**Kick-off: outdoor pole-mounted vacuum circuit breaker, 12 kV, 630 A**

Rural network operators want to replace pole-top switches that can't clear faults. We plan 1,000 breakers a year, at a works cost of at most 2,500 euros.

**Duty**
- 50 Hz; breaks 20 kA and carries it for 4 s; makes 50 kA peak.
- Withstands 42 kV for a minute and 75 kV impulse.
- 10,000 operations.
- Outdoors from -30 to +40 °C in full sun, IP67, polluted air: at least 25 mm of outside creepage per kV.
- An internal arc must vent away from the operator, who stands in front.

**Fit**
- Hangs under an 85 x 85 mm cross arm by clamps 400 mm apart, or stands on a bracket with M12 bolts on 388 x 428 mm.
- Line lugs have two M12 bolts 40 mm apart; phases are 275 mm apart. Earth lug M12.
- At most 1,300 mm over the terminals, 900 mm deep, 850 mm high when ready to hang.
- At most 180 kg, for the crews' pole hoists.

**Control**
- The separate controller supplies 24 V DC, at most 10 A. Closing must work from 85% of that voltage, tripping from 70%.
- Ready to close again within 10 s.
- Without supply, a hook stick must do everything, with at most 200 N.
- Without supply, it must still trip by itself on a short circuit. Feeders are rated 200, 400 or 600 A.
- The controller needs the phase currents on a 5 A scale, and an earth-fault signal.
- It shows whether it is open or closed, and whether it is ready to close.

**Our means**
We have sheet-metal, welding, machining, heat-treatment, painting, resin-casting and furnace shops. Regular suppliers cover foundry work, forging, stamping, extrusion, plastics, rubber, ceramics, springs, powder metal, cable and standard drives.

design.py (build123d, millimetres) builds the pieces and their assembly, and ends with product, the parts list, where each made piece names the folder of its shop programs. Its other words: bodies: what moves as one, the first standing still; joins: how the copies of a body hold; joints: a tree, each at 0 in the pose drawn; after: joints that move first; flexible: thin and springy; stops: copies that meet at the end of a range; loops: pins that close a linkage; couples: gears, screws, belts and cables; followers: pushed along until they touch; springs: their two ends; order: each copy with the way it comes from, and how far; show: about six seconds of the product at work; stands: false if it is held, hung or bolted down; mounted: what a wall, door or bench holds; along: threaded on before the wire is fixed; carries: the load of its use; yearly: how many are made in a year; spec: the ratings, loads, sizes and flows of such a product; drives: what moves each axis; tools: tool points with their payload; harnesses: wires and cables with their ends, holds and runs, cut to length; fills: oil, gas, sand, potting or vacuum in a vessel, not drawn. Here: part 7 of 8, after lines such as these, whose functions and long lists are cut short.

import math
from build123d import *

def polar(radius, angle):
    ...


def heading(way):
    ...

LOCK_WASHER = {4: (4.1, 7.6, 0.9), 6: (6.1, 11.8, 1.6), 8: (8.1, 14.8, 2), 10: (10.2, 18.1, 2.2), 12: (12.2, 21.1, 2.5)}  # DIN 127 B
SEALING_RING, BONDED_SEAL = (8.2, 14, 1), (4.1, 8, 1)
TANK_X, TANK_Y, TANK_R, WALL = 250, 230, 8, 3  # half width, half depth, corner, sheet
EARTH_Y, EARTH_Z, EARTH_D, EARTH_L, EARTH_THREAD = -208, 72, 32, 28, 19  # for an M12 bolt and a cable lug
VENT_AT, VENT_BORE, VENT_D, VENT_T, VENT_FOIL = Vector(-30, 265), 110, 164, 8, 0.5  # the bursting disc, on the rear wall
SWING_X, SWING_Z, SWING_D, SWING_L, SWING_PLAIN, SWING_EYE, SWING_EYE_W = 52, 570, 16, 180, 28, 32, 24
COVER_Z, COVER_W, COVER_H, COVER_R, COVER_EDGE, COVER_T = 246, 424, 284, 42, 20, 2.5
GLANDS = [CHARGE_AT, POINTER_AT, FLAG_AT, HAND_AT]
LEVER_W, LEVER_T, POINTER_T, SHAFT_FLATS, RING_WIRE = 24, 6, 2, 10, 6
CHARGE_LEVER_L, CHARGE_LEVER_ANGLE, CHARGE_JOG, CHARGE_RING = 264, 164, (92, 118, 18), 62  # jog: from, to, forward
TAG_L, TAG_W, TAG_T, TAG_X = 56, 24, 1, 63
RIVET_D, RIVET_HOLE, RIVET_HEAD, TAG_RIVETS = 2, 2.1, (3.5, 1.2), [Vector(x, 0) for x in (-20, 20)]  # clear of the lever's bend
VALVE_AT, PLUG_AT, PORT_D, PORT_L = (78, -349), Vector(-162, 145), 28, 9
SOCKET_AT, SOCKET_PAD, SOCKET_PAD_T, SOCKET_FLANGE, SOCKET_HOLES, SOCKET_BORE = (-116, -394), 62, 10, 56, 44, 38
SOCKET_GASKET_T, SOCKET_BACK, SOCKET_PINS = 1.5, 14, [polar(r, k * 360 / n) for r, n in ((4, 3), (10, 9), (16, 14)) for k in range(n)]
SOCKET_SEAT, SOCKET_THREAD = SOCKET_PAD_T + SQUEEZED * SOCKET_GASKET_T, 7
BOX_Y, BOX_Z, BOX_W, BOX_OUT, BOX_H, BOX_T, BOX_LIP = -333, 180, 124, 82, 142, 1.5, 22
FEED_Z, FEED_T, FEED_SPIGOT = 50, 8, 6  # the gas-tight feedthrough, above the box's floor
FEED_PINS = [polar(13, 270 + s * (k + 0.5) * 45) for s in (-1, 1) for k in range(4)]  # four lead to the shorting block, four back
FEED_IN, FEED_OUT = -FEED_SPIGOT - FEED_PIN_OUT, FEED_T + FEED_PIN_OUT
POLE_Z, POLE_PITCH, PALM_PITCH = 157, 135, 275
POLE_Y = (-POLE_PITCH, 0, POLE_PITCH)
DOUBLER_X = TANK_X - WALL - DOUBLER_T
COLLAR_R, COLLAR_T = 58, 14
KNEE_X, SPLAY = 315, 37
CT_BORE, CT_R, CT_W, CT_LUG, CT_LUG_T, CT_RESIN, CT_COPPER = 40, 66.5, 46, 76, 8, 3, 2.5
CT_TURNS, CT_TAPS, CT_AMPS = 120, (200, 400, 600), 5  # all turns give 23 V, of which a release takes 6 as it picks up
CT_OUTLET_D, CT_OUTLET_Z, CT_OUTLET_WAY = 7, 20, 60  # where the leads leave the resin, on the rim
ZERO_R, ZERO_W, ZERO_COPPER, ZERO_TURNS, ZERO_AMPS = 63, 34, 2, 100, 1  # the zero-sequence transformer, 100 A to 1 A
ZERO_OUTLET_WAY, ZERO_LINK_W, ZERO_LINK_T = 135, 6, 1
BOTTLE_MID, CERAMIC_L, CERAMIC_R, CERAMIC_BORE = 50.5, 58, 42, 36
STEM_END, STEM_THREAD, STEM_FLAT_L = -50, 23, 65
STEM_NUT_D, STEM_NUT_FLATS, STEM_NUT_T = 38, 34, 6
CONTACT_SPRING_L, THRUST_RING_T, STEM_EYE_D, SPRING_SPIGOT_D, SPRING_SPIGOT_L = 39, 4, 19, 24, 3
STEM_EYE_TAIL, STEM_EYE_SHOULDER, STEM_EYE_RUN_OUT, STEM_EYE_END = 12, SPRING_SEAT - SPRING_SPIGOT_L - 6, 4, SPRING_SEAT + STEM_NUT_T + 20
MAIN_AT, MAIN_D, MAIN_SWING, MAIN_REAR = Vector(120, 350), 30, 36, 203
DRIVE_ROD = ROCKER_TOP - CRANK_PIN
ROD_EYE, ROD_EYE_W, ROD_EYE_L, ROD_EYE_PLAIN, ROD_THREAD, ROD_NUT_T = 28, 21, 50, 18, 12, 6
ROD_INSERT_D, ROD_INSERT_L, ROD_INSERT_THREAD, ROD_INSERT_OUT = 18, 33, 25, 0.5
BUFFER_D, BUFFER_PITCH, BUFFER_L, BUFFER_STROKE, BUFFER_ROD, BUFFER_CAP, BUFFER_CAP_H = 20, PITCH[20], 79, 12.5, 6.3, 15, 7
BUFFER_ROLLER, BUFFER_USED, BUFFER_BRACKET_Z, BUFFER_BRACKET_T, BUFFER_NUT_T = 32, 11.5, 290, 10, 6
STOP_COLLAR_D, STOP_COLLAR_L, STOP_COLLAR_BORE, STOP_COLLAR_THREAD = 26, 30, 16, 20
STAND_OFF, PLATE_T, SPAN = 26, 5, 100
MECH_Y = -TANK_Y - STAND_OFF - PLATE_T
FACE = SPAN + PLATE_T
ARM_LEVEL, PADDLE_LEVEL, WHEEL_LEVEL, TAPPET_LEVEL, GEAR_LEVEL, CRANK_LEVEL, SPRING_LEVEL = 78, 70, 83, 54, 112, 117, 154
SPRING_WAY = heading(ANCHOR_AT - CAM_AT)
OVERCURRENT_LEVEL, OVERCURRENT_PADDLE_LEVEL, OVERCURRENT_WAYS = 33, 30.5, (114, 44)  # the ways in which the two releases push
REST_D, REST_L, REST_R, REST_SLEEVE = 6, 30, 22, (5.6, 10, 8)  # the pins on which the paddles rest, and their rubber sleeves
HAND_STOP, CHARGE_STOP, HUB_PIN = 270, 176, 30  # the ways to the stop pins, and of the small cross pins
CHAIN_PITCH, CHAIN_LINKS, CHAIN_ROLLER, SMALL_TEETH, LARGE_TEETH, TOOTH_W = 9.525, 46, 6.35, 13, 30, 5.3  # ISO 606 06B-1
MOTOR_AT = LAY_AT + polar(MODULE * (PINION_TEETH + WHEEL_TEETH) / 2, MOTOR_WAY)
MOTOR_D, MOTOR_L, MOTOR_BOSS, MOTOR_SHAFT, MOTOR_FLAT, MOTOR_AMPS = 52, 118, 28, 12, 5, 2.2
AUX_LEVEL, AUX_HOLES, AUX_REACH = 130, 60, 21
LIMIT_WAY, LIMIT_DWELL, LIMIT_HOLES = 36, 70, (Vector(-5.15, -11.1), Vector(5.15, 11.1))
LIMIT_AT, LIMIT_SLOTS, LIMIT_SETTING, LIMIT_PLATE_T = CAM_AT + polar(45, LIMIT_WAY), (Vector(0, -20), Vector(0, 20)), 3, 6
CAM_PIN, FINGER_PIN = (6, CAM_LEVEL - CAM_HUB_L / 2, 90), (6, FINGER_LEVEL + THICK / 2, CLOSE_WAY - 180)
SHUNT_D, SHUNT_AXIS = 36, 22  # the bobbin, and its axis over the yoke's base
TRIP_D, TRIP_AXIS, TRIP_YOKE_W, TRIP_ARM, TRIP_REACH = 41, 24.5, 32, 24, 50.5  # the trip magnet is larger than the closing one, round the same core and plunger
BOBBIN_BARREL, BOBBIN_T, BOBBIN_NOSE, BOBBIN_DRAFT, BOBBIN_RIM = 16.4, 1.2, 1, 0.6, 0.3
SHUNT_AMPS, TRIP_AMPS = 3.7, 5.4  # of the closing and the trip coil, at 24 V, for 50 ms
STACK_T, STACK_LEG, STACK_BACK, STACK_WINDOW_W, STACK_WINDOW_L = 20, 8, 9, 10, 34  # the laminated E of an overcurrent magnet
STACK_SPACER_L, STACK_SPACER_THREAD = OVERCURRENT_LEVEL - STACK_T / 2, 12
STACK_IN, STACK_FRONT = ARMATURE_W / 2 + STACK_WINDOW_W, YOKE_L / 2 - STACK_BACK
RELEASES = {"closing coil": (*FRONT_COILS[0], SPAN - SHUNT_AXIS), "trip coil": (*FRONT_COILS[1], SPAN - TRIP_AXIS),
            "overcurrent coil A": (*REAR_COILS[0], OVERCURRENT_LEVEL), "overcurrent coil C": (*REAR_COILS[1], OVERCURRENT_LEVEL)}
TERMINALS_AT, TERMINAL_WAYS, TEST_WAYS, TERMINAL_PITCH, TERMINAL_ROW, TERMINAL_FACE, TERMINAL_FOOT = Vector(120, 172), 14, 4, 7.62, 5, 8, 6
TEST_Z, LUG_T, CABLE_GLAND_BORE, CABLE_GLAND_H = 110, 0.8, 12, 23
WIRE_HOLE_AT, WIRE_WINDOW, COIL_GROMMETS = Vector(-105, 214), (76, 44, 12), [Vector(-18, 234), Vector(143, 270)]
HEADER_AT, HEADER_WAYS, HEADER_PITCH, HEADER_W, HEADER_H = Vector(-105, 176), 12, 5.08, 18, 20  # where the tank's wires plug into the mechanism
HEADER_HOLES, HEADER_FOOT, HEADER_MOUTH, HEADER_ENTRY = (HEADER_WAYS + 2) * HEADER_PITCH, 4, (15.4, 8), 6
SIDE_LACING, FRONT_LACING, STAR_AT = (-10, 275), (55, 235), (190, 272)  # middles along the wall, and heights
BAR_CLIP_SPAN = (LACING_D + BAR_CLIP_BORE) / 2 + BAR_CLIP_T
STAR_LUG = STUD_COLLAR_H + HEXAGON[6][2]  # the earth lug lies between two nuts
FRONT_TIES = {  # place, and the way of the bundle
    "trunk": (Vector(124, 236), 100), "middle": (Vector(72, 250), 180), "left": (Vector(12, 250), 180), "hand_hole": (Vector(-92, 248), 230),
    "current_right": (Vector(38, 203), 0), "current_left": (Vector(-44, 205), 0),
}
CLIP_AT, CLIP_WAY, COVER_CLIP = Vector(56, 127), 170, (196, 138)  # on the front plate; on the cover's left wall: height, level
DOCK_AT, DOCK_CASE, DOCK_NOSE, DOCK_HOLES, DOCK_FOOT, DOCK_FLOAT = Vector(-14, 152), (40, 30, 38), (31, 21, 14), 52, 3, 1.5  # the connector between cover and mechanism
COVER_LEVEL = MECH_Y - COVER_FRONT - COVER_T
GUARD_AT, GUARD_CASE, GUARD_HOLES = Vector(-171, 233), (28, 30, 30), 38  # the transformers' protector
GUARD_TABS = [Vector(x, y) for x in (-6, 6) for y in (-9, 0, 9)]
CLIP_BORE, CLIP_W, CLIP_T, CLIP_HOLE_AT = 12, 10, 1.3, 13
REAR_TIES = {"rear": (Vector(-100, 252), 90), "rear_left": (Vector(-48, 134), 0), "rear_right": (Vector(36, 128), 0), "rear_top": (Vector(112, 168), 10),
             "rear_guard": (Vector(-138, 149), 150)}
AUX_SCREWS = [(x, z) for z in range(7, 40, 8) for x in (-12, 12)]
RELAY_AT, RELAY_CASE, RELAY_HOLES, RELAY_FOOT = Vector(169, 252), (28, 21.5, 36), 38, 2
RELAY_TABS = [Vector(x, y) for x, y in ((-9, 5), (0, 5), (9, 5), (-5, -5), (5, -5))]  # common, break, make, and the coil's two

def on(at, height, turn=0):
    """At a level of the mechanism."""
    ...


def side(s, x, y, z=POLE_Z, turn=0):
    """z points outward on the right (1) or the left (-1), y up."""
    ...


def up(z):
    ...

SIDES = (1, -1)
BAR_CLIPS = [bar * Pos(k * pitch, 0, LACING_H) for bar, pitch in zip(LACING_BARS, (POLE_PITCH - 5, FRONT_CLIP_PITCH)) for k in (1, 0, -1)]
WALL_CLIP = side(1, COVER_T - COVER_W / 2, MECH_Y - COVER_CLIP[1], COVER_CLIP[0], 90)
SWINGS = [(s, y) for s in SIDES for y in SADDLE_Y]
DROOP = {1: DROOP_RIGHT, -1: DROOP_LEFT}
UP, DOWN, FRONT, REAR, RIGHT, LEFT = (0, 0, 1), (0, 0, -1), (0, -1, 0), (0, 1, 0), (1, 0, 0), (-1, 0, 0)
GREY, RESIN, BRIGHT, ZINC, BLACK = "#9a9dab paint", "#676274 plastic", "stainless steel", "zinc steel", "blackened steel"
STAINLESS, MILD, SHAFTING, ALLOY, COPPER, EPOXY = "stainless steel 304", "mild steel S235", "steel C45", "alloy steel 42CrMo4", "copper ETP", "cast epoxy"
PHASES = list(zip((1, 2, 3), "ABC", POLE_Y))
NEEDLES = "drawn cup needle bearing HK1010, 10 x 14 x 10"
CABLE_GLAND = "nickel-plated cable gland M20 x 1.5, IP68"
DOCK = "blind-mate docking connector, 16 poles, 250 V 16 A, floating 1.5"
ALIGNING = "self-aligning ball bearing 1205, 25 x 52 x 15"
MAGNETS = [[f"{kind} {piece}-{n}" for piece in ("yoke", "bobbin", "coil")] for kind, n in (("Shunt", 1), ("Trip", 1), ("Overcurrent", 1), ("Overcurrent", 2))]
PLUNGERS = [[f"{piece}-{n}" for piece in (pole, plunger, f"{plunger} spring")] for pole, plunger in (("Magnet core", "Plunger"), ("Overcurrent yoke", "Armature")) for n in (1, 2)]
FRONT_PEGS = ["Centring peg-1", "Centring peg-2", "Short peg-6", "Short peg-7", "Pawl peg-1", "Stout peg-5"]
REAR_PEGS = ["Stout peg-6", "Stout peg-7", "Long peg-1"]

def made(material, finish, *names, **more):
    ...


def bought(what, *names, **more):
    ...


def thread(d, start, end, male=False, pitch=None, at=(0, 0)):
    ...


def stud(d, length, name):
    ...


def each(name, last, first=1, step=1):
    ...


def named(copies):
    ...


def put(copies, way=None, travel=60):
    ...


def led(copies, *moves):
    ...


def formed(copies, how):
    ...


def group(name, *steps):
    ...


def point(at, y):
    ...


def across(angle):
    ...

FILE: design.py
def bushing_steps(seat, kind, n, s, lean):
    """A clamp ring is tilted as it passes the knee. It is tightened where the bushing lies with its rod in the middle of the socket."""
    way, bolts = (s, 0, 0), (3 * seat, 3 * seat - 2)
    ring_x, along = TANK_X + COLLAR_T / 2, polar(170, SPLAY)
    centre = [s * ring_x, lean * (POLE_PITCH + (KNEE_X - ring_x) / math.tan(math.radians(SPLAY / 2))), POLE_Z]
    ring = {**led(f"@ring {seat}", (s * along.X, lean * along.Y, 0), (s * 140, 0, 0)), "turn": {"at": centre, "axis": UP, "angle": s * lean * SPLAY}}
    return [group(f"bushing {seat}", put(f"{kind} conductor-{n}"), put(f"{kind} bushing-{n}", way, 400), put(f"{kind} sheds-{n}", way, 400),
                  put(f"Bushing O-ring-{seat}", (-s, 0, 0), 130)),
            put(f"@bushing {seat}", way, 130),
            group(f"ring {seat}", put(f"Clamp ring-{seat}"), put(f"Collar pad-{seat}", (-s, 0, 0))), ring if lean else put(f"@ring {seat}", way, 340),
            *(put(each(name, *bolts), way, 28) for name in ("Ring washer", "Ring lock washer", "Ring bolt"))]


def rod_steps(n, phase):
    ends = ((n, across(heading(-DRIVE_ROD))), (n + 3, across(heading(DRIVE_ROD))))
    return [group(f"rod {phase}", put(each("Rod insert", n + 3, n, 3)), put(f"Insulating rod-{n}", FRONT),
                  *(put(f"{name}-{k}", way) for k, way in ends for name in ("Rod nut", "Rod eye"))),
            put(f"@rod {phase}", UP, 220), led(each("Fork pin", n + 3, n, 3), (0, -41, 0), (-25, 0, 25), (0, 20, 0), (0, 0, 180)), put(each("Fork clip", n + 3, n, 3), UP, 200)]


def shaft_steps(name, shaft, lever, pin, way, *more):
    return [group(name, put(shaft), put(lever, FRONT, 200), put(pin, way), *more), put(f"@{name}", FRONT, 160)]


def release_steps(n, open_side):
    """The wound bobbin goes between the yoke's legs, and the rest through it from behind."""
    name, (_, way, _) = list(RELEASES.items())[n - 1]
    (yoke, bobbin, winding), (pole, plunger, spring), ahead, behind = MAGNETS[n - 1], PLUNGERS[n - 1], across(way), across(way + 180)
    core = [] if pole == yoke else [group(f"core {n}", put(pole), put(f"Guide tube-{n}", behind)), put(f"@core {n}", behind)]
    return [group(name, put(yoke), group(f"bobbin {n}", put(bobbin), formed(winding, "wound")), put(f"@bobbin {n}", open_side if core else behind), *core, put(spring, behind),
                  group(f"plunger {n}", put(plunger), put(f"Push pin-{n}", ahead)), put(f"@plunger {n}", behind), put(f"Plunger clip-{n}", open_side)),
            put(f"@{name}", open_side, 110) if core else led(f"@{name}", 12 * Vector(behind), 110 * Vector(open_side))]


TANK_STEPS = [
    put("Floor"), put(each("Foot", 2), DOWN), put(each("Side wall", 2), UP), put("Wall doubler-1", LEFT), put("Wall doubler-2", RIGHT),
    group("rear wall", put("Rear wall"), put(["Bearing cup", "Buffer bracket", *each("Inner stud", 8, 7)], FRONT), put("Buffer stay", FRONT)), put("@rear wall", REAR, 100),
    group("front wall", put("Front wall"), put("Spring post", REAR), put(each("Wall boss", 4), FRONT)), put("@front wall", FRONT),
    led([*each("Inner stud", 6), "Inner stud-9"], (-25, 0, 0), (0, 0, 400)), led(each("Inner stud", 13, 10), (40, 0, 0), (0, 0, 400)),
    put(each("Pole stud", 6), UP, 420), led(each("Lacing bar", 2), (-40, 40, 0), (0, 0, 240)),
    put(each("Wall rib", 2), UP, 170),
    put("Rim flange", UP), put("Rim band-1", UP), put("Rim band-2", UP), put(each("Hanger boss", 2), FRONT), put(each("Hanger boss", 4, 3), REAR),
    put([*each("Ring boss", 9), *each("Rail boss", 2), *each("Rail boss", 6, 5)], RIGHT),
    put([*each("Ring boss", 18, 10), *each("Rail boss", 4, 3), *each("Rail boss", 8, 7), "Earth boss"], LEFT),
    put(each("Lid stud", 12), UP), put(each("Cover stud", 12), FRONT), put(each("Disc stud", 6), REAR),
    *(step for n, phase, y in PHASES for step in (
        group(f"transformer {phase}", put(f"Transformer core-{n}"), formed(f"Transformer winding-{n}", "wound"), put(f"Transformer case-{n}", RIGHT)),
        led(f"@transformer {phase}", (-20, 0, 0), (0, 0, 40), (-110, 0, 0), (0, -y / 5, 380)))),
    *(led(each(name, 6), (-18, 0, 0), (0, 20, 0), (-110, 0, 0), (0, 0, 400)) for name in ("Transformer washer", "Transformer nut")),
    group("zero sequence", put("Zero sequence link-1"),
          *(step for n, phase, _ in PHASES for step in (
              group(f"zero ring {phase}", put(f"Zero sequence core-{n}"), formed(f"Zero sequence winding-{n}", "wound")), put(f"@zero ring {phase}", RIGHT))),
          put("Zero sequence link-2", LEFT), put("Zero sequence case", LEFT)),
    {**led("@zero sequence", (40, 28, 0), (0, 0, 400)), "turn": {"at": [CT_LUG_T - DOUBLER_X, -300, POLE_Z], "axis": UP, "angle": -25}},  # it passes the rim slanted
    *(led(each(name, 10, 7), (60, 0, 0), (0, 0, 400)) for name in ("Transformer washer", "Transformer nut")),
    *(led(name, (-130, 0, 0), (0, -30, 200)) for name in ("Star point nut-1", "Earth lock washer", "Star point nut-2")), put("Wall grommet", FRONT),
    led(each("Bar clip", 3), (-60, 0, 0), (0, -30, 220)), led(each("Bar clip", 6, 4), (0, 60, 0), (0, 0, 260)),
    led("Desiccant", (0, -50, 0), (0, 0, 120)), led(each("Desiccant nut", 2), (0, -50, 0), (0, 0, 120)),
    led(["Rear bearing outer", "Rear bearing inner"], (0, -50, 0), (0, 0, 150)),
]

MECHANISM_STEPS = [
    put("Rear plate"), put(["Main housing", "Cam housing-1"], REAR), put([*each("Rear bush", 6), *REAR_PEGS], FRONT),
    put(["Main bearing outer", "Main bearing inner"], REAR), put("Bearing circlip", REAR),
    put([*each("Pillar", 4), "Anchor pillar", "Interlock post", *each("Stop pin", 3)], FRONT),
    put(each("Pillar lock washer", 6), REAR), put(each("Pillar bolt", 6), REAR),
    put(["Protector", "Transformer header"], FRONT), put([*each("Protector screw", 2), *each("Header screw", 2)], FRONT),
    group("main shaft", put("Main shaft"), put(each("Crank plate", 10), REAR, 480), put("Fork pin-7", REAR, 41), put("Fork clip-7", DOWN),
          put("Buffer roller", RIGHT), put("Fork pin-8", REAR), put("Fork clip-8", DOWN)),
    put("@main shaft", REAR, 180),
    group("main lever", put("Main lever"),
          group("roller", put("Roller"), *(put([f"Needle bearing cup-{n}", f"Needle bearing needles-{n}"], way) for n, way in ((1, REAR), (2, FRONT)))),
          put("@roller", DOWN), put("Roller pin", REAR), put("Fork clip-9", DOWN)),
    put("@main lever", FRONT, 160), put("Main lever pin", UP),
    # The rear cam bearing is pressed onto its shaft by the inner ring, and then into its housing by the outer ring, with a sleeve that clears the shaft's head
    group("cam shaft", put("Cam shaft"), put(["Cam bearing outer-1", "Cam bearing inner-1"], FRONT, 180)),
    led("Cam", (-45, 0, 20), (0, -150, 0)), put("@cam shaft", REAR, 180), put("Cam shaft pin-1", UP, 110),
    group("interlock", put("Interlock lever"), put("Short peg-5", REAR)), put("@interlock", FRONT, 120), put("Interlock clip", DOWN, 130),
    put("Stop finger", FRONT, 120), put("Cam shaft pin-2", across(FINGER_PIN[2]), 110),
    group("latch", put("Trip latch"), put(["Latch pin", "Latch peg"], REAR), put("Latch hook", REAR), put("Stout peg-4", REAR), put("Latch clip", DOWN, 20)),
    led("@latch", (0, -2, 0), (0, 0, -16), (40, 0, 0), (0, -130, 0)), put(["Latch post", "Stop pin-4"], FRONT, 120),
    group("trip shaft", put("Trip shaft"), put("Short peg-2", FRONT)), put("@trip shaft", FRONT, 160),
    put(each("Yoke spacer", 4), FRONT), *release_steps(3, FRONT), *release_steps(4, FRONT), put(each("Long yoke screw", 4), FRONT),
    group("ratchet", put("Pawl carrier"), put(["Pawl pin", "Carrier peg"], FRONT), put("Ratchet", FRONT), put("Pawl spacer", FRONT), put("Drive pawl", FRONT),
          put("Short peg-4", FRONT), put("Return spring-4", FRONT)),
    put("@ratchet", FRONT, 120), put("Cam shaft pin-3", UP, 110),
    *shaft_steps("hand shaft", "Hand shaft", "Tappet", "Release pin-1", across(HUB_PIN), put([*each("Tappet peg", 2), *each("Stout peg", 3, 2)], FRONT)),
    *shaft_steps("closing shaft", "Closing shaft", "Closing paddle", "Release pin-2", across(HUB_PIN), put(["Short peg-1", "Interlock lug"], REAR, 100),
                 put("Release pin-3", across(HUB_PIN))),
    *shaft_steps("charging shaft", "Charging shaft", "Charging arm", "Drive pin-1", UP, put(["Stout peg-1", "Arm pin"], FRONT), put("Charging link", REAR),
                 put("Link clip-1", LEFT)),
    put("Link clip-2", LEFT), put("Pawl post", FRONT, 120), put("Holding pawl", FRONT), put("Short peg-3", FRONT), put("Pawl sleeve", FRONT), put("Freewheel key", RIGHT),
    *shaft_steps("lay shaft", "Lay shaft", "Sprocket", "Drive pin-2", UP),
    group("chain wheel", put("Chain wheel"), put("Freewheel", FRONT)), put("@chain wheel", FRONT), formed("Chain", "threaded"), put("Freewheel spacer", FRONT),
    put("Flag shaft", FRONT, 160),
    group("front plate", put("Front plate"), put("Cam housing-2", FRONT),
          put([*each("Front bush", 7), *each("Rest pin", 2), *FRONT_PEGS, "Trip stop"], REAR), put("Trip stop screw", FRONT), put(each("Rest sleeve", 3), REAR),
          put("Pointer shaft", REAR, 130), put(["Motor", "Motor shaft"], REAR), put(each("Motor screw", 4), FRONT),
          *release_steps(1, REAR), *release_steps(2, REAR), put([*each("Yoke screw", 4), *each("Plate grommet", 2)], FRONT)),
    put("@front plate", FRONT, 280), put(each("Pillar lock washer", 10, 7), FRONT), put(each("Pillar bolt", 10, 7), FRONT),
    put(["Cam bearing outer-2", "Cam bearing inner-2"], FRONT),
    # The small springs are stretched over their pegs
    *(formed(spring, "opened") for spring in (*each("Return spring", 3), "Return spring-5", "Lifting spring", "Lever spring", *each("Stiff spring", 3))),
    put("Flag arm", REAR), put("Pointer pin-1", across(HUB_PIN)), put("Flag pin", REAR), put("Flag link", REAR), put(each("Flag clip", 2), LEFT, 30),
    put("Pointer crank", FRONT), put("Pointer pin-3", across(HUB_PIN)), put(each("Pointer crank pin", 2), FRONT),
    put("Pointer fork", FRONT, 120), put("Pointer pin-2", across(HUB_PIN)),
    group("counter", put("Counter bracket"), put(["Counter", "Counter lever"], LEFT), put(each("Counter screw", 2), RIGHT)),
    put("@counter", FRONT), put(each("Bracket screw", 2), FRONT),
    put("Spring crank", FRONT), put("Cam shaft pin-4", across(SPRING_WAY + 90)), put("Pinion", FRONT), put("Pinion screw", UP), put("Gear wheel", FRONT), put("Drive pin-3", UP),
    group("spool", put("Spring spool"), put("Spool bush", FRONT)), put("@spool", FRONT), put("Spool clip", LEFT),
    put("Limit plate", FRONT), put(each("Setting screw", 2), FRONT),
    put([*each("Limit spacer", 2), *each("Auxiliary spacer", 2), "Cable clip-1", "Terminal strip", "Relay", "Dock socket"], FRONT), put(["Limit switch", "Limit button"], FRONT),
    put([*each("Limit screw", 2), *each("Strip screw", 2), *each("Relay screw", 2), "Clip screw", *each("Dock screw", 2)], FRONT),
    group("auxiliary switch", put(["Auxiliary switch", "Auxiliary rotor"]), *(put(name, REAR) for name in ("Auxiliary lever", "Rotor washer", "Rotor screw"))),
    put("@auxiliary switch", FRONT), put(each("Auxiliary screw", 2), FRONT), put("Closing spring", FRONT),
]

COVER_STEPS = [
    put(each("Gasket spacer", 24, 13), FRONT), put("Cover gasket", FRONT, 300),
    group("cover", put("Cover"), put("Port boss-1", UP), put("Port boss-2", REAR, 240), put("Socket pad-1", DOWN), put("Socket pad-2", LEFT), put("Box base", LEFT),
          put(each("Gland stud", 12), FRONT), put(each("Hood nut", 2), FRONT), put(each("Hood nut", 4, 3), REAR, 20),
          put(each("Wiring stud", 2), REAR, 240), put("Wiring stud-3", RIGHT),
          put(each("Block stud", 2), LEFT, 90), put("Shorting block", LEFT, 90), put(each("Block nut", 2), LEFT, 90), put("Box gasket", LEFT),
          put("Plug seal-2", UP), put("Fill valve", UP), put("Plug seal-1", FRONT), put("Test plug", FRONT),
          put("Dock plug", REAR, 240), put(each("Wiring nut", 2), REAR, 240), put("Cable clip-2", RIGHT), put("Wiring nut-3", RIGHT),
          put("Socket gasket-1", DOWN), put("Control socket", DOWN), put(each("Socket lock washer", 4), DOWN), put(each("Socket screw", 4), DOWN),
          group("feedthrough", put(each("Feedthrough pin", len(FEED_PINS))), put("Feedthrough", LEFT)),
          put("Socket gasket-2", LEFT, 100), put("@feedthrough", LEFT, 100), put(each("Socket lock washer", 8, 5), LEFT, 100), put(each("Feedthrough screw", 4), LEFT, 100)),
    put("@cover", FRONT, 300),
    *(step for name in ("Cover washer", "Cover lock washer", "Cover nut") for step in (
        put([*each(name, 3), *each(name, 9, 7)], FRONT, 240), led(each(name, 6, 4), (0, -30, 0), (0, 0, -100)), led(each(name, 12, 10), (0, -20, 0), (-120, 0, 0)))),
    *(step for n, gland in enumerate(each("Gland", len(GLANDS)), 1) for step in (
        group(f"gland {n}", put(gland), put([f"Gland O-ring-{n}", f"Shaft O-ring-{n}"], REAR)), put(f"@gland {n}", FRONT))),
    put(each("Gland lock washer", 12), FRONT), put(each("Gland nut", 12), FRONT),
    put(["Position dial", "Charge dial"], FRONT), put(["Position pointer", "Charge pointer"], FRONT),
    *(put(each(name, 2), FRONT) for name in ("Pointer washer", "Pointer lock washer", "Pointer screw")),
    group("charging lever", put("Charging lever"), put("Charging hub", REAR), put("Charging ring", across(CHARGE_LEVER_ANGLE))), put("@charging lever", FRONT),
    group("hand lever", put("Hand lever"), put("Hand ring-1", RIGHT), put("Hand ring-2", LEFT), put(["Close tag", "Open tag"], FRONT),
          put(each("Tag rivet", 4), FRONT)),
    put("@hand lever", FRONT),
    *(put(each(name, 2), FRONT) for name in ("Lever washer", "Lever lock washer", "Lever nut")),
    group("hood", put("Box hood"), put("Box roof", UP), put("Box floor", DOWN),
          put(["Cable gland", "Cable gland seal"], DOWN), led("Cable gland nut", (0, 0, 20), (80, 0, 0)), put("Cable gland plug", DOWN)),
    put("@hood", LEFT, 90), *(step for name in ("Hood washer", "Hood screw") for step in (put(each(name, 2), FRONT), put(each(name, 4, 3), REAR, 20))),
]

TOP_STEPS = [
    put(each("Gasket spacer", 12), UP), put("Lid gasket", UP), put("Lid", UP), put([*each("Lid angle", 2), *each("Side strip", 2), *each("End strip", 2)], UP),
    put(each("Relief hook", 2), UP), *(put(each(name, 12), UP) for name in ("Lid washer", "Lid lock washer", "Lid nut")),
    *(put(name, LEFT) for name in ("Earth washer", "Earth bolt lock washer", "Earth bolt")),
    group("disc", put("Bursting disc"), put("Disc O-ring", FRONT)), put("@disc", REAR), put(each("Disc lock washer", 6), REAR), put(each("Disc nut", 6), REAR),
    *(step for n, way in ((1, RIGHT), (2, LEFT)) for step in (
        group(f"rail {n}", put(f"Carrying rail-{n}"), put(f"Stay-{2 * n - 1}", FRONT), put(f"Stay-{2 * n}", REAR)), put(f"@rail {n}", way))),
    *(put(each(name, 8, first, 2), way, 25) for name in ("Rail washer", "Rail lock washer", "Rail bolt") for first, way in ((1, FRONT), (2, REAR))),
    group("hanger", put("Bridge"), put(each("End plate", 2), DOWN), put(each("Saddle", 2), UP),
          *(step for n, (s, y) in enumerate(SWINGS, 1) for way in [across(90 - s * (90 + DROOP[s]))] for step in (
              group(f"swing bolt {n}", put(f"Swing bolt-{n}"),
                    *(put(f"{name}-{n}", way, SWING_L) for name in ["Clamp plate"] * (s > 0) + ["Swing washer", "Swing nut", "Swing lock nut"])),
              put(f"@swing bolt {n}", UP), put(f"Hook pin-{n}", REAR if y < 0 else FRONT, 80),
              *(put(name, FRONT if y < 0 else REAR) for name in (f"Hook washer-{n}", f"Hook nut-{n}", f"Hook nut-{n + 4}"))))),
    put("@hanger", UP, 130),
    *(put(each(name, last, last - 1), way) for name in ("Hanger washer", "Hanger lock washer", "Hanger bolt") for last, way in ((2, FRONT), (4, REAR))),
]


def spot(x, z, height):
    """A place on the front, at a level of the mechanism."""
    return [x, MECH_Y - height, z]


def wire_end(copy, by, out, places, **more):
    """Its pins are numbered in the order of the places."""
    middle = [sum(axis) / len(places) for axis in zip(*places)]
    return {"on": named(copy)[0], "by": by, "at": middle, "out": out, "pins": {str(n): list(place) for n, place in enumerate(places, 1)}, **more}


def strip_end(first, last, s):
    """Ways of the terminal strip, from the left, in its upper (1) or lower (-1) row."""
    places = [spot(TERMINALS_AT.X + (n - (TERMINAL_WAYS + 1) / 2) * TERMINAL_PITCH, TERMINALS_AT.Y + s * TERMINAL_ROW, FACE + TERMINAL_FACE) for n in range(first, last + 1)]
    return wire_end("Terminal strip", "fork M3", (0, 0, s), places, row=FRONT)


def block_end(row):
    places = [(-COVER_W / 2 - BOX_T - TERMINAL_FACE, BOX_Y + row * TERMINAL_ROW, BOX_Z + TEST_Z + (k - (TEST_WAYS - 1) / 2) * TERMINAL_PITCH) for k in range(TEST_WAYS)]
    return wire_end("Shorting block", "fork M3", (0, row, 0), places, row=LEFT)


def transformer_end(copy, place, r, way, leads):
    """Its leads leave the resin side by side."""
    outlet = Plane(place * Plane(polar(r, way) + Vector(0, 0, CT_OUTLET_Z), z_dir=polar(1, way)).location)
    return wire_end(copy, "lead", list(outlet.z_dir), [outlet.from_local_coords(polar(0.3 * CT_OUTLET_D, 360 * k / leads)) for k in range(leads)])


def feed_spot(z, at=Vector()):
    return [-COVER_W / 2 - SOCKET_SEAT - z, BOX_Y - at.X, BOX_Z + FEED_Z + at.Y]


def feed_ends(z, out):
    """The feedthrough's solder cups, in the gas or in the wiring box."""
    return {f"pin {n}": wire_end(f"Feedthrough pin-{n}", "solder", out, [feed_spot(z, at)]) for n, at in enumerate(FEED_PINS, 1)}


def coil_end(copy, by, name, way, reach=SHUNT_D / 2 - BOBBIN_RIM, back=0):
    """Its two leads leave the winding that way, so far from its axis and so far behind it."""
    at, push, height = RELEASES[name]
    return wire_end(copy, by, across(way), [point(at + polar(reach, way) + polar(s * 4, push), MECH_Y - height + back) for s in SIDES])


def plate_ties(**bundles):
    """Each bundle's diameter, by the name of its tie."""
    def tie(plate, height, at, way):
        return {"tie": plate, "at": point(at, MECH_Y - height), "along": across(way)}

    return {name: tie("Front plate-1", FACE + d / 2, *FRONT_TIES[name]) if name in FRONT_TIES else tie("Rear plate-1", d / 2, *REAR_TIES[name]) for name, d in bundles.items()}


def dock_end(half, s, height):
    """The bundle leaves this half of the docking connector by its right (1) or left (-1) end."""
    return {"on": half, "drawn": half, "by": "heavy-duty 16", "at": spot(DOCK_AT.X + s * DOCK_CASE[0] / 2, DOCK_AT.Y, height), "out": (s, 0, 0)}


def clipped(copy, place):
    return {"by": copy, "at": list((place * up(CLIP_T + CLIP_BORE / 2)).position), "along": list(place.x_axis.direction)}


def through_plate(at):
    return [point(at, MECH_Y - height) for height in (FACE + 3, SPAN - 3)]


# From the socket, each net crosses the docking connector and the terminal strip on the way of its number. The motor runs until the spring crank presses the
# limit switch, whose first pole then shorts it, as a brake. The second pole gives the closing coil its return, and pulls CHARGED to 0 V: only a charged spring is freed.
# The closing coil lies behind a break contact of the auxiliary switch, the trip coil behind a make contact, so that each cuts itself off.
# If the command to close outlasts the stroke, another make contact picks up the relay, which holds itself and bars a second stroke.
# The transformers' leads end in one plug, the only tie between the wiring of tank and mechanism. Each tap has a way of the header; the mechanism's wires stand on
# the 600 A taps, or on those of the ratio that is ordered.
# The currents of A and C pass the overcurrent coils, and all three the feedthrough and the shorting block in the wiring box. If a loop opens beyond the coils, as
# when the plug is pulled, the protector shorts it, and the coils stay in circuit. The star point and the zero-sequence winding are earthed in the tank.
CURRENT_NETS = [("IA", "1.5 mm2 yellow", CT_AMPS), ("IB", "1.5 mm2 green", CT_AMPS), ("IC", "1.5 mm2 red", CT_AMPS), ("IN", "1.5 mm2 blue", CT_AMPS),
                ("I0", "0.75 mm2 black", ZERO_AMPS), ("I0 RETURN", "0.75 mm2 grey", ZERO_AMPS)]
NETS = [*CURRENT_NETS, ("+24V", "0.75 mm2 brown", MOTOR_AMPS), ("MOTOR 0V", "0.75 mm2 blue", MOTOR_AMPS), ("CHARGED", "0.75 mm2 white", 0.1),
        ("CLOSE", "1 mm2 black", SHUNT_AMPS), ("TRIP", "1 mm2 grey", TRIP_AMPS), ("COIL 0V", "1 mm2 blue", TRIP_AMPS),
        ("IS OPEN", "0.75 mm2 violet", 0.1), ("IS CLOSED", "0.75 mm2 orange", 0.1)]
WIRE = {net: kind for net, *kind in NETS}
PHASE_COLOURS = {"A": "yellow", "B": "green", "C": "red"}
MOTOR_LEADS = MOTOR_AT + polar(MOTOR_D / 2 - 1, 290)
SPLICE_BEHIND = 25  # the star point, from the last clip
FAN_L = 38  # over which a bundle fans out to the feedthrough's pins

MECHANISM_HARNESS = {
    "name": "Mechanism", "after": "Auxiliary screw-2",
    "ends": {
        "strip": strip_end(len(CURRENT_NETS) + 1, TERMINAL_WAYS, 1),
        "aux": wire_end("Auxiliary switch", "ferrule", DOWN, [spot(MAIN_AT.X + x, MAIN_AT.Y - AUX_REACH, AUX_LEVEL + z) for x, z in AUX_SCREWS]),
        "limit": wire_end("Limit switch", "solder", across(LIMIT_WAY - 90),
                          [point(LIMIT_AT + Vector(x, -13.9).rotate(Axis.Z, LIMIT_WAY), MECH_Y - CRANK_LEVEL - z) for z in (2.6, 7.7) for x in (5, 0, -5)]),  # common, break, make
        "relay": wire_end("Relay", "solder", FRONT, [point(RELAY_AT + tab, MECH_Y - FACE - RELAY_CASE[2]) for tab in RELAY_TABS]),
        "motor": wire_end("Motor", "lead", across(290), [point(MOTOR_LEADS, MECH_Y - height) for height in (10, 13)]),
        "closing": coil_end("Shunt coil-1", "solder", "closing coil", 90), "trip": coil_end("Trip coil-1", "solder", "trip coil", 90, TRIP_D / 2 - BOBBIN_RIM),
    },
    "holds": {
        **plate_ties(trunk=12, middle=7, left=7, hand_hole=4, rear=4),
        "fork": {"at": spot(120, 256, 115), "along": across(100)}, "switches": {"at": spot(112, 280, 128), "along": UP},
    },
    "runs": [
        ["strip", 55, "trunk", 22, "fork", 31, "switches", 55, "aux"], ["switches", 39, "limit"], ["switches", 110, spot(122, 258, 150), spot(150, 252, 168), "relay"],
        ["fork", 100, spot(132, 272, 122), *through_plate(COIL_GROMMETS[1]), "trip"],
        ["fork", 51, "middle", 63, "left", 112, "hand_hole", 148, spot(-104, 228, 104), spot(-104, 224, 80), spot(-101, 230, 20), "rear", 75, "motor"],
        ["left", 90, spot(-6, 250, 120), *through_plate(COIL_GROMMETS[0]), "closing"],
    ],
    "wires": [
        *([net, start, end, *WIRE[net]] for net, start, end in (
            ("+24V", "strip.1", "limit.2"), ("+24V", "strip.1", "aux.5"), ("+24V", "limit.2", "aux.7"), ("MOTOR 0V", "strip.2", "motor.2"),
            ("MOTOR 0V", "strip.2", "limit.3"), ("CHARGED", "strip.3", "limit.6"),
            ("CLOSE", "strip.4", "relay.1"), ("TRIP", "strip.5", "aux.3"), ("COIL 0V", "strip.6", "trip.2"), ("COIL 0V", "trip.2", "limit.4"),
            ("IS OPEN", "strip.7", "aux.6"), ("IS CLOSED", "strip.8", "aux.8"))),
        ["MOTOR", "limit.1", "motor.1", "0.75 mm2 red", MOTOR_AMPS], ["CHARGED", "closing.2", "limit.6", "1 mm2 white", SHUNT_AMPS],
        *([net, start, end, "1 mm2 red", amps] for net, start, end, amps in (
            ("CLOSE ONCE", "relay.2", "aux.1", SHUNT_AMPS), ("CLOSING COIL", "aux.2", "closing.1", SHUNT_AMPS), ("TRIP COIL", "aux.4", "trip.1", TRIP_AMPS))),
        *([net, start, end, f"0.75 mm2 {colour}", 0.1] for net, start, end, colour in (
            ("CLOSE", "relay.1", "aux.9", "black"), ("RELAY", "aux.10", "relay.3", "pink"), ("RELAY", "aux.10", "relay.4", "pink"), ("COIL 0V", "strip.6", "relay.5", "blue"))),
    ],
}

TRANSFORMER_HARNESS = {  # laid in the empty tank, before the poles go in
    "name": "Transformers", "after": "Bar clip-6",
    "ends": {
        **{phase: transformer_end(f"Transformer winding-{n}", side(-1, -DOUBLER_X, y), CT_R, CT_OUTLET_WAY, len(CT_TAPS) + 1) for n, phase, y in PHASES},  # the taps, then the start
        "zero": transformer_end("Zero sequence winding-1", side(1, -DOUBLER_X, POLE_Y[0]), ZERO_R, ZERO_OUTLET_WAY, 2),
        "star": wire_end("Inner stud-9", "ring M6", DOWN, [(TANK_X - WALL - STAR_LUG, *STAR_AT)], row=LEFT),
        "plug": {"on": "Transformer header-1", "by": f"pluggable {HEADER_PITCH} {HEADER_WAYS}", "at": point(HEADER_AT, MECH_Y - HEADER_H), "out": FRONT, "row": RIGHT,
                 "after": "Mount bolt-4", "fitted_in_place": True},
        "splice": {"by": "splice", "at": list((BAR_CLIPS[2] * up(BAR_CLIP_SPAN)).position + Vector(0, SPLICE_BEHIND)), "along": REAR},
    },
    "holds": {
        **{name: {"by": f"Bar clip-{n}", "at": list((clip * up(BAR_CLIP_SPAN)).position), "along": list(clip.x_axis.direction)}
           for n, (name, clip) in enumerate(zip(("over A", "over B", "over C", "wall 1", "wall 2", "wall 3"), BAR_CLIPS), 1)},
        "hole": {"at": point(WIRE_HOLE_AT, WALL + 10 - TANK_Y), "along": FRONT},
    },
    "runs": [
        ["star", 60, "splice", 26, "over C", 132, "over B", 132, "over A", 120, "wall 1", 112, "wall 2", 112, "wall 3", 60, "hole", 195, spot(-105, 212, 60), spot(-105, 195, 80), "plug"],
        *([phase, 84, f"over {phase}"] for _, phase, _ in PHASES), ["zero", 140, "hole"],
    ],
    "wires": [
        *([f"I{phase} {amps}", f"{phase}.{k}", f"plug.{len(CT_TAPS) * (n - 1) + k}", f"2.5 mm2 PTFE {PHASE_COLOURS[phase]}", CT_AMPS * (amps == CT_TAPS[-1])]
          for n, phase, _ in PHASES for k, amps in enumerate(CT_TAPS, 1)),
        *(["IN", end, "splice.1", "2.5 mm2 PTFE blue", CT_AMPS] for end in ("A.4", "B.4", "C.4", "plug.10")),
        ["IN>PE", "splice.1", "star.1", "2.5 mm2 PTFE green-yellow"], ["I0 RETURN>PE", "zero.2", "star.1", "1.5 mm2 PTFE green-yellow"],
        ["I0", "zero.1", "plug.11", "0.75 mm2 PTFE black", ZERO_AMPS], ["I0 RETURN", "zero.2", "plug.12", "0.75 mm2 PTFE grey", ZERO_AMPS],
    ],
}

RELEASE_HARNESS = {  # soldered on the bench, before the front plate goes on
    "name": "Releases", "after": "Flag shaft-1",
    "ends": {
        "header": wire_end("Transformer header", "ferrule", DOWN, [spot(HEADER_AT.X + (n - (HEADER_WAYS - 1) / 2) * HEADER_PITCH, HEADER_AT.Y - HEADER_W / 2, HEADER_ENTRY)
                                                                   for n in range(HEADER_WAYS)]),
        **{f"coil {phase}": coil_end(f"Overcurrent coil-{n}", "lead", f"overcurrent coil {phase}", way + 90, STACK_IN - 2, STACK_T / 2 + 5)
           for n, phase, way in zip((1, 2), "AC", OVERCURRENT_WAYS)},
        "guard": wire_end("Protector", "solder", FRONT, [point(GUARD_AT + tab, MECH_Y - GUARD_CASE[2]) for tab in GUARD_TABS]),
        "strip": {**strip_end(1, len(CURRENT_NETS), 1), "after": "Auxiliary screw-2"},
    },
    "holds": {
        "fork": {"at": spot(-95, 134, 20), "along": RIGHT},
        **plate_ties(rear_guard=11, rear_left=6.5, rear_right=6.5, rear_top=4.5),
        **{name: {**tie, "after": "Auxiliary screw-2"} for name, tie in plate_ties(current_left=8.5, current_right=8.5).items()},
    },
    "runs": [
        ["header", 34, "fork", 53, "rear_left", 88, "rear_right", 92, spot(75, 138, 5), "rear_top", 41, "coil A"], ["rear_right", 85, "coil C"],
        ["fork", 51, "rear_guard", 148, spot(-150, 175, 48), spot(-152, 215, 64), "guard"],
        ["fork", 160, spot(-70, 170, 60), spot(-80, 200, 104), "current_left", 88, "current_right", 62, "strip"],
    ],
    "wires": [
        *([net, start, end, f"2.5 mm2 PTFE {colour}", CT_AMPS] for net, start, end, colour in (
            ("IA 600", "header.3", "coil A.1", "yellow"), ("IA", "coil A.2", "guard.1", "yellow"), ("IB 600>IB", "header.6", "guard.2", "green"),
            ("IC 600", "header.9", "coil C.1", "red"), ("IC", "coil C.2", "guard.3", "red"), ("IN", "header.10", "guard.4", "blue"))),
        *([net, f"header.{n + 10}", f"guard.{n + TEST_WAYS}", kind, amps] for n, (net, kind, amps) in enumerate(CURRENT_NETS[TEST_WAYS:], 1)),
        *([net, f"guard.{n}", f"strip.{n}", kind, amps] for n, (net, kind, amps) in enumerate(CURRENT_NETS, 1)),
    ],
}

BOX_HARNESS = {
    "name": "Wiring box", "after": "Feedthrough screw-4",
    "ends": {**feed_ends(FEED_OUT, LEFT), "in": block_end(1), "out": block_end(-1)},
    "holds": {"feed": {"at": feed_spot(FEED_OUT + FAN_L), "along": LEFT}},
    "runs": [*([pin, FAN_L + 2.5, "feed"] for pin in feed_ends(FEED_OUT, LEFT)),
             *(["feed", 110, feed_spot(FEED_OUT + FAN_L, Vector(-s * 30, 45)), row] for s, row in ((1, "in"), (-1, "out")))],
    "wires": [[net, f"pin {n + first}.1", f"{row}.{n}", kind, amps]
              for row, first in (("in", 0), ("out", TEST_WAYS)) for n, (net, kind, amps) in enumerate(CURRENT_NETS[:TEST_WAYS], 1)],
}

DOCK_HARNESS = {
    "name": "Dock", "after": "Auxiliary screw-2",
    "ends": {"strip": strip_end(1, TERMINAL_WAYS, -1), "dock": dock_end("Dock socket-1", 1, FACE + 16)},
    "holds": {"clip": clipped("Cable clip-1", on(CLIP_AT, FACE, CLIP_WAY))},
    "runs": [["strip", 85, "clip", 60, "dock"]],
    "wires": [[net, f"strip.{n}", f"dock.{n}", kind, amps] for n, (net, kind, amps) in enumerate(NETS, 1)],
}

COVER_HARNESS = {  # soldered on the bench; it stays in the cover, and plugs itself in as that goes on
    "name": "Cover", "after": "Feedthrough screw-4",
    "ends": {
        "dock": dock_end("Dock plug-1", -1, COVER_LEVEL - 26), **feed_ends(FEED_IN, RIGHT),
        "socket": wire_end("Control socket", "solder", UP, [Vector(*SOCKET_AT, COVER_Z - COVER_H / 2 - SOCKET_SEAT + SOCKET_BACK) + pin for pin in SOCKET_PINS[:len(NETS)]]),
    },
    "holds": {"fork": {"at": [*SOCKET_AT, 148], "along": UP}, "clip": clipped("Cable clip-2", WALL_CLIP), "feed": {"at": spot(-195, BOX_Z + FEED_Z, 112), "along": REAR}},
    "runs": [["socket", 42, "fork", 100, spot(-90, 168, 142), "dock"], ["fork", 110, spot(-155, 165, 130), "clip", 47, "feed"],
             *(["feed", length, pin] for length, pin in zip((56, 62, 62, 56, 46, 36, 36, 46), feed_ends(FEED_IN, RIGHT)))],
    "wires": [
        *([net, f"dock.{n}", f"pin {n}.1" if n <= TEST_WAYS else f"socket.{n}", kind, amps] for n, (net, kind, amps) in enumerate(NETS, 1)),
        *([net, f"pin {n + TEST_WAYS}.1", f"socket.{n}", kind, amps] for n, (net, kind, amps) in enumerate(NETS[:TEST_WAYS], 1)),
    ],
}

product = {
    "name": "Outdoor pole-mounted vacuum circuit breaker, 12 kV, 630 A",
    "yearly": 1000,
    "pieces": {
        **made(STAINLESS, GREY, "Floor", "Side wall", "Front wall", "Rear wall", "Rim flange", "Rim band", "Foot", "Ring boss", "Rail boss", "Hanger boss",
               "Lid", "Lid angle", "Side strip", "End strip", "Relief hook"),
        **made(STAINLESS, GREY, "Wall boss", threads=[thread(10, STAND_OFF, 0)]),
        **made(STAINLESS, BRIGHT, "Earth boss", threads=[thread(12, EARTH_L, EARTH_L - EARTH_THREAD)]),
        **made("brass C360", "nickel", "Gland"),
        **made("brass C360", "tin", "Feedthrough pin"),
        **made(STAINLESS, BRIGHT, "Bearing cup", "Spring post", "Lacing bar", "Buffer stay", "Charging lever", "Charging hub", "Charging ring", "Hand lever", "Hand ring",
               "End shield", "Rocker bracket", "Rocker", "Gasket spacer", "Wall doubler", "Wall rib"),
        **made(STAINLESS, "nickel", "Bellows shield", "Contact support"),
        **made("rubber EPDM", "black rubber", "Lid gasket", "Cover gasket", "Socket gasket", "Collar pad"),
        **made("foam", "black rubber", "Box gasket"),
        **made(MILD, GREY, "Carrying rail", "Stay", "Port boss", "Socket pad"),
        **made("steel DC01", GREY, "Cover", "Box base", "Box hood", "Box roof", "Box floor"),
        **made(MILD, ZINC, "Bridge", "End plate", "Swing bolt", "Clamp plate", "Pole base", "Rear plate", "Front plate", "Main housing", "Cam housing",
               "Charging arm", "Charging link", "Pawl carrier", "Tappet", "Closing paddle", "Flag arm", "Flag link", "Pointer crank",
               "Interlock lever", "Interlock lug", "Counter bracket", "Limit plate"),
        **made("brass C260", "brass", "Auxiliary lever"),
        **made(ALLOY, ZINC, "Hook pin"),
        **made("steel DC01", ZINC, "Shunt yoke", "Trip yoke"),
        **made("electrical steel M400-50A", BLACK, "Overcurrent yoke", "Armature"),
        **made("free-cutting steel 11SMnPb30", "nickel", "Magnet core", "Plunger"),
        **made("PBT-GF30 V0", "black plastic", "Shunt bobbin", "Trip bobbin", "Overcurrent bobbin"),
        **made("cast steel", ZINC, "Pointer fork"),
        **made("structural steel S355", ZINC, "Main shaft", "Crank plate", "Saddle"),
        **made("free-cutting steel 11SMnPb30", ZINC, "Pillar", "Pawl sleeve", "Flag pin", "Interlock post", "Freewheel spacer", "Trip stop"),
        **made(SHAFTING, ZINC, "Rod eye", threads=[thread(ROD_THREAD, ROD_EYE_PLAIN, ROD_EYE_L, True)]),
        **made("brass C360", "brass", "Rod insert", threads=[thread(ROD_THREAD, 0, ROD_INSERT_THREAD)]),
        **made(STAINLESS, BRIGHT, "Buffer bracket", threads=[thread(BUFFER_D, 0, BUFFER_BRACKET_T, pitch=BUFFER_PITCH)]),
        **made(SHAFTING, ZINC, "Stop collar", threads=[thread(BUFFER_D, -STOP_COLLAR_L, STOP_COLLAR_THREAD - STOP_COLLAR_L, pitch=BUFFER_PITCH)]),
        **made(SHAFTING, ZINC, "Anchor pillar", "Pawl post", "Spring spool"),
        **made(SHAFTING, BLACK, "Thrust ring", "Stem pin", "Fork pin", "Pivot pin", "Arm pin", "Pawl pin", "Latch pin"),
        **made("case-hardening steel 16MnCr5", BLACK, "Roller pin"),
        **made(SHAFTING, ZINC, "Stem eye", threads=[thread(12, STEM_EYE_SHOULDER + STEM_EYE_RUN_OUT, STEM_EYE_END, True)]),
        **made(SHAFTING, ZINC, "Stem nut", threads=[thread(12, -SPRING_SPIGOT_L, STEM_NUT_T)]),
        **made(SHAFTING, BLACK, "Cam shaft", "Lay shaft", "Chain wheel", "Sprocket", "Gear wheel", "Pinion"),
        **made(ALLOY, BLACK, "Cam", "Stop finger", "Ratchet", "Spring crank", "Main lever", "Roller", "Buffer roller", "Trip latch", "Drive pawl", "Holding pawl",
               "Closing shaft", "Trip shaft", "Latch hook", "Latch post", "Stop pin"),
        **made("stainless steel 420", BRIGHT, "Charging shaft", "Hand shaft"),
        **made("stainless steel 303", BRIGHT, "Flag shaft", "Pointer shaft", "Push pin"),
        **made("aluminium 5052-H32", "#d6c81e paint", "Position pointer", "Charge pointer"),
        **made("aluminium 5052-H32", "#a03c32 paint", "Close tag", folder="tag"),
        **made("aluminium 5052-H32", "#5a9e8c paint", "Open tag", folder="tag"),
        **made("aluminium 5052-H32", "aluminium", "Position dial", "Charge dial"),
        **made("aluminium A380", GREY, "Clamp ring"),
        **made(COPPER, "tin", "Straight conductor", "Angled conductor", "Zero sequence link"),
        **made(COPPER, "silver", "Fixed terminal", "Link terminal", "Stem clamp"),
        **made("laminated busbar copper", "silver", "Flexible link"),
        **made("copper OFHC", "copper", "Contact cup", "Arc shield"),
        **made("copper OFHC", "silver", "Fixed stem"),
        **made("copper OFHC", "silver", "Moving stem", threads=[thread(12, BOTTLE_MID - STEM_END, BOTTLE_MID - STEM_END - STEM_THREAD)]),
        **made("copper-chromium contact", "copper", "Contact"),
        **made("ceramic Al2O3", "white ceramic", "Ceramic"),
        **made("nickel alloy Kovar", "nickel", "End cap"),
        **made("stainless steel 316L", BRIGHT, "Bellows"),
        **made("PA6-GF30", "white plastic", "Guide bush"),
        **made("PBT-GF30", "white plastic", "Terminal cap"),
        **made(EPOXY, RESIN, "Straight bushing", "Angled bushing"),
        **made("silicone HTV", RESIN, "Straight sheds", "Angled sheds"),
        **made(EPOXY, "#8a3a28 plastic", "Transformer case", "Zero sequence case", "Insulating box", "Insulating rod", "Feedthrough"),
        **made("grain-oriented electrical steel", "steel", "Transformer core", "Zero sequence core"),
        **made("copper winding", "copper", "Transformer winding", "Zero sequence winding", "Shunt coil", "Trip coil", "Overcurrent coil"),
        **made("brass C360", "brass", "Box insert", "Box sleeve", "Guide tube"),
        **made("spring steel", BLACK, "Contact spring", "Opening spring", "Closing spring"),
        **made("spring steel", "steel", "Plunger spring", "Armature spring"),
        **made("spring steel", "steel", "Return spring", "Lifting spring", "Lever spring", "Stiff spring", flexible=True),
        # Screws and nuts that have neither lock washer nor lock nut are set with thread-locking compound
        **bought("ISO4017 M6x12", "Pointer screw"), **bought("ISO4017 M8x12", "Test plug"), **bought("ISO4017 M8x20", "Pillar bolt"),
        **bought("ISO4017 M8x55", "Pinch bolt"), **bought("ISO4017 M12x20", "Earth bolt"),
        **bought("ISO4017 M10x20", "Rail bolt"), **bought("ISO4017 M10x25", "Mount bolt", "Ring bolt", "Link bolt"), **bought("ISO4017 M12x25", "Hanger bolt"),
        **bought("ISO4762 M5x12", "Motor screw"), **bought("ISO4762 M6x25", "Link screw"),
        **bought("ISO7380 M6x30", "Terminal screw"), **bought("ISO7380 M6x50", "Long terminal screw"),
        **bought("ISO10642 M8x16", "Base screw"), **bought("ISO10642 M6x12", "Trip stop screw"), **bought("ISO4026 M5x6", "Pinion screw"),
        **bought("ISO7045 M3x6", "Counter screw", "Relay screw", "Protector screw"), **bought("ISO7045 M3x8", "Yoke screw", "Header screw"), **bought("ISO7045 M3x20", "Limit screw"),
        **bought("ISO7045 M4x30", "Long yoke screw"), **bought("ISO7045 M4x6", "Hood screw", "Bracket screw"),
        **bought("ISO7045 M4x8", "Clip screw", "Dock screw", "Rotor screw"), **bought("ISO7089 M4", "Rotor washer"),
        **bought("ISO7045 M4x10", "Strip screw", "Setting screw"), **bought("ISO7045 M4x12", "Socket screw"), **bought("ISO7045 M4x16", "Feedthrough screw"),
        **bought("ISO7045 M4x35", "Auxiliary screw"), **bought("CLINCH M4", "Hood nut"), **bought(f"RIVET {RIVET_D}x{TAG_T + LEVER_T}", "Tag rivet"),
        **bought("ISO4032 M4", "Block nut", "Wiring nut"), **bought("ISO4035 M12", "Rod nut"),
        **bought("ISO4032 M6", "Gland nut", "Transformer nut", "Desiccant nut", "Star point nut", "Disc nut"),
        **bought("ISO4032 M8", "Lid nut", "Cover nut", "Pole nut", "Lever nut", "Pinch nut"),
        **bought("ISO4032 M10", "Hook nut"), **bought("ISO4032 M16", "Swing nut", "Swing lock nut"),
        **bought("ISO7089 M6", "Transformer washer", "Pointer washer"), **bought("ISO7089 M8", "Lid washer", "Cover washer", "Pole washer", "Lever washer"),
        **bought("ISO7089 M10", "Rail washer", "Ring washer", "Mount washer", "Hook washer"),
        **bought("ISO7089 M12", "Earth washer", "Hanger washer"), **bought("ISO7089 M16", "Swing washer"),
        **bought("DIN6799 3.2", "Plunger clip"), **bought("DIN6799 4", "Flag clip"), **bought("DIN6799 6", "Link clip", "Interlock clip"),
        **bought("DIN6799 8", "Fork clip", "Stem clip", "Latch clip"), **bought("DIN6799 9", "Pivot clip", "Spool clip"),
        **bought("ISO2338 8x20", "Tappet peg"), **bought("ISO2338 6x30", "Rest pin"), **bought("ISO2338 6x20", "Pointer crank pin"),
        **bought("BEARING 6005", "Main bearing inner", "Main bearing outer"), **bought("BEARING 6004", "Cam bearing inner", "Cam bearing outer"),
        **bought(ALIGNING, "Rear bearing inner", material="bearing steel 100Cr6", finish="steel", grams=45),
        **bought(ALIGNING, "Rear bearing outer", material="bearing steel 100Cr6", finish="steel", grams=95),
        **bought("circlip DIN 472 47 x 1.75", "Bearing circlip", material="spring steel", finish=BLACK, flexible=True),
        **bought("ORING 92x5", "Bushing O-ring"), **bought("ORING 30x2.5", "Gland O-ring"), **bought("ORING 13.6x2.5", "Shaft O-ring"), **bought("ORING 120x3", "Disc O-ring"),
        **stud(4, 12, "Block stud"), **stud(8, 30, "Lid stud"), **stud(8, 20, "Cover stud"), **stud(8, 20, "Pole stud"), **stud(6, 16, "Inner stud"), **stud(6, 14, "Gland stud"),
        **stud(6, 16, "Disc stud"), **stud(4, 8, "Wiring stud"),
        **{name: {"bought": f"spring pin ISO 8752 {size}", "material": "spring steel", "finish": BLACK} for name, size in (
            ("Main lever pin", "8 x 40"), ("Cam shaft pin", "6 x 30"), ("Drive pin", "5 x 28"), ("Release pin", "4 x 24"), ("Pointer pin", "3 x 24"))},
        **{name: {"bought": f"grooved pin with neck DIN 1469 {size}", "material": "steel", "finish": ZINC} for name, size in (
            ("Short peg", "4 x 16"), ("Carrier peg", "4 x 25"), ("Pawl peg", "4 x 30"), ("Long peg", "4 x 40"),
            ("Stout peg", "6 x 16"), ("Latch peg", "6 x 25"), ("Centring peg", "6 x 40"))},
        **bought("flanged sintered bush 14 x 20 x 14", "Rear bush", "Front bush", material="sintered bronze", finish="bronze"),
        **bought("wrapped composite bush 12 x 14 x 15", "Rocker bush", "Spool bush", material="mild steel strip with sintered bronze and PTFE lining",
                 finish="tin-plated steel", grams=4.6),
        **{f"{name} lock washer": {"bought": "spring lock washer M{}, DIN 127 B, {} x {} x {}".format(d, *LOCK_WASHER[d]), "material": "spring steel", "finish": ZINC}
           for d, names in ((4, ("Socket",)), (6, ("Earth", "Gland", "Pointer", "Disc")), (8, ("Pole", "Pillar", "Lever", "Lid", "Cover")),
                            (10, ("Mount", "Ring", "Rail")), (12, ("Hanger", "Earth bolt"))) for name in names},
        **bought("conical spring washer DIN 6796 for M10", "Link washer", material="spring steel", finish=ZINC),
        **bought("conical spring washer DIN 6796 for M8", "Pinch washer", material="spring steel", finish=ZINC),
        **bought("conical spring washer DIN 6796 for M6", "Terminal washer", "Link screw washer", material="spring steel", finish=ZINC),
        **bought("bonded sealing washer for M4, {} x {} x {}".format(*BONDED_SEAL), "Hood washer", material=STAINLESS, finish=BRIGHT),
        **bought(f"flanged bursting disc, bore {VENT_BORE}, opens at 0.6 bar", "Bursting disc", material="stainless steel 316", finish=BRIGHT, grams=690),
        **bought("open-circuit protector for four current transformers, 5 A, shorts them from 100 V peak", "Protector", material="PBT-GF30", finish="black plastic", grams=45),
        **bought(f"flanged header for a pluggable terminal block, with screw terminals, {HEADER_WAYS} ways, pitch {HEADER_PITCH}, 320 V 12 A", "Transformer header",
                 material="PA6", finish="green plastic", grams=30),
        **bought(DOCK, "Dock socket", "Dock plug", material="PBT-GF30", finish="grey plastic", grams=45),
        **bought("spacer sleeve 8.2 x 14 x 4", "Pawl spacer", material="steel", finish=ZINC),
        **bought(NEEDLES, "Needle bearing cup", material="case-hardened sheet steel", finish="bright steel", grams=2.25),
        **bought(NEEDLES, "Needle bearing needles", material="bearing steel 100Cr6 needles in a steel cage", finish="bright steel", grams=1.84),
        **bought("rubber sleeve {} x {} x {}".format(*REST_SLEEVE), "Rest sleeve", material="rubber EPDM", finish="black rubber", flexible=True),
        **bought("getter ring 48 x 58, zirconium alloy on stainless strip", "Getter", material=STAINLESS, finish="grey steel"),
        **bought("parallel key DIN 6885 A 6 x 6 x 14", "Freewheel key", material=SHAFTING, finish="steel"),
        **bought("sprag freewheel with keyway, 20 x 47 x 14, 50 N m", "Freewheel", material="bearing steel 100Cr6", finish="steel", grams=110),
        **bought(f"roller chain 06B-1, simplex, {CHAIN_LINKS} pitches", "Chain", material="steel", finish="steel", grams=180),
        **bought("spacer sleeve 4.3 x 8 x 25", "Auxiliary spacer", material="aluminium", finish="aluminium"),
        **bought(f"hexagon spacer M4 x {STACK_SPACER_L:g}, male and female", "Yoke spacer", threads=[thread(4, 0, -PLATE_T, True), thread(4, STACK_SPACER_L, STACK_SPACER_L - STACK_SPACER_THREAD)]),
        **bought("spacer sleeve 3.2 x 6 x 6", "Limit spacer", material="aluminium", finish="aluminium"),
        **bought("copper sealing ring DIN 7603 A 8 x 14 x 1", "Plug seal", material="copper", finish="copper"),
        **bought("louvred contact band for a 20 mm rod, 800 A, for 0.8 of offset", "Contact band", material="beryllium copper", finish="silver", grams=6, flexible=True),
        **bought("molecular sieve desiccant, 80 g, in holder", "Desiccant", material="aluminium", finish="aluminium", grams=120),
        **bought("gas fill valve M8 with cap", "Fill valve", material="brass", finish=GREY, grams=12, threads=[thread(8, 0, -PORT_L, True)]),
        **bought("sealed circular flange socket, 26 pins, 250 V 10 A", "Control socket", material="aluminium", finish="nickel", grams=120),
        **bought(CABLE_GLAND, "Cable gland", material="brass", finish="nickel", grams=40, threads=[thread(20, 0, -10, True, 1.5)]),
        **bought(CABLE_GLAND, "Cable gland seal", material="rubber EPDM", finish="black rubber", grams=0.9, flexible=True),
        **bought(f"sealing plug {CABLE_GLAND_BORE} for a cable gland M20", "Cable gland plug", material="PA6", finish="black plastic", grams=3),
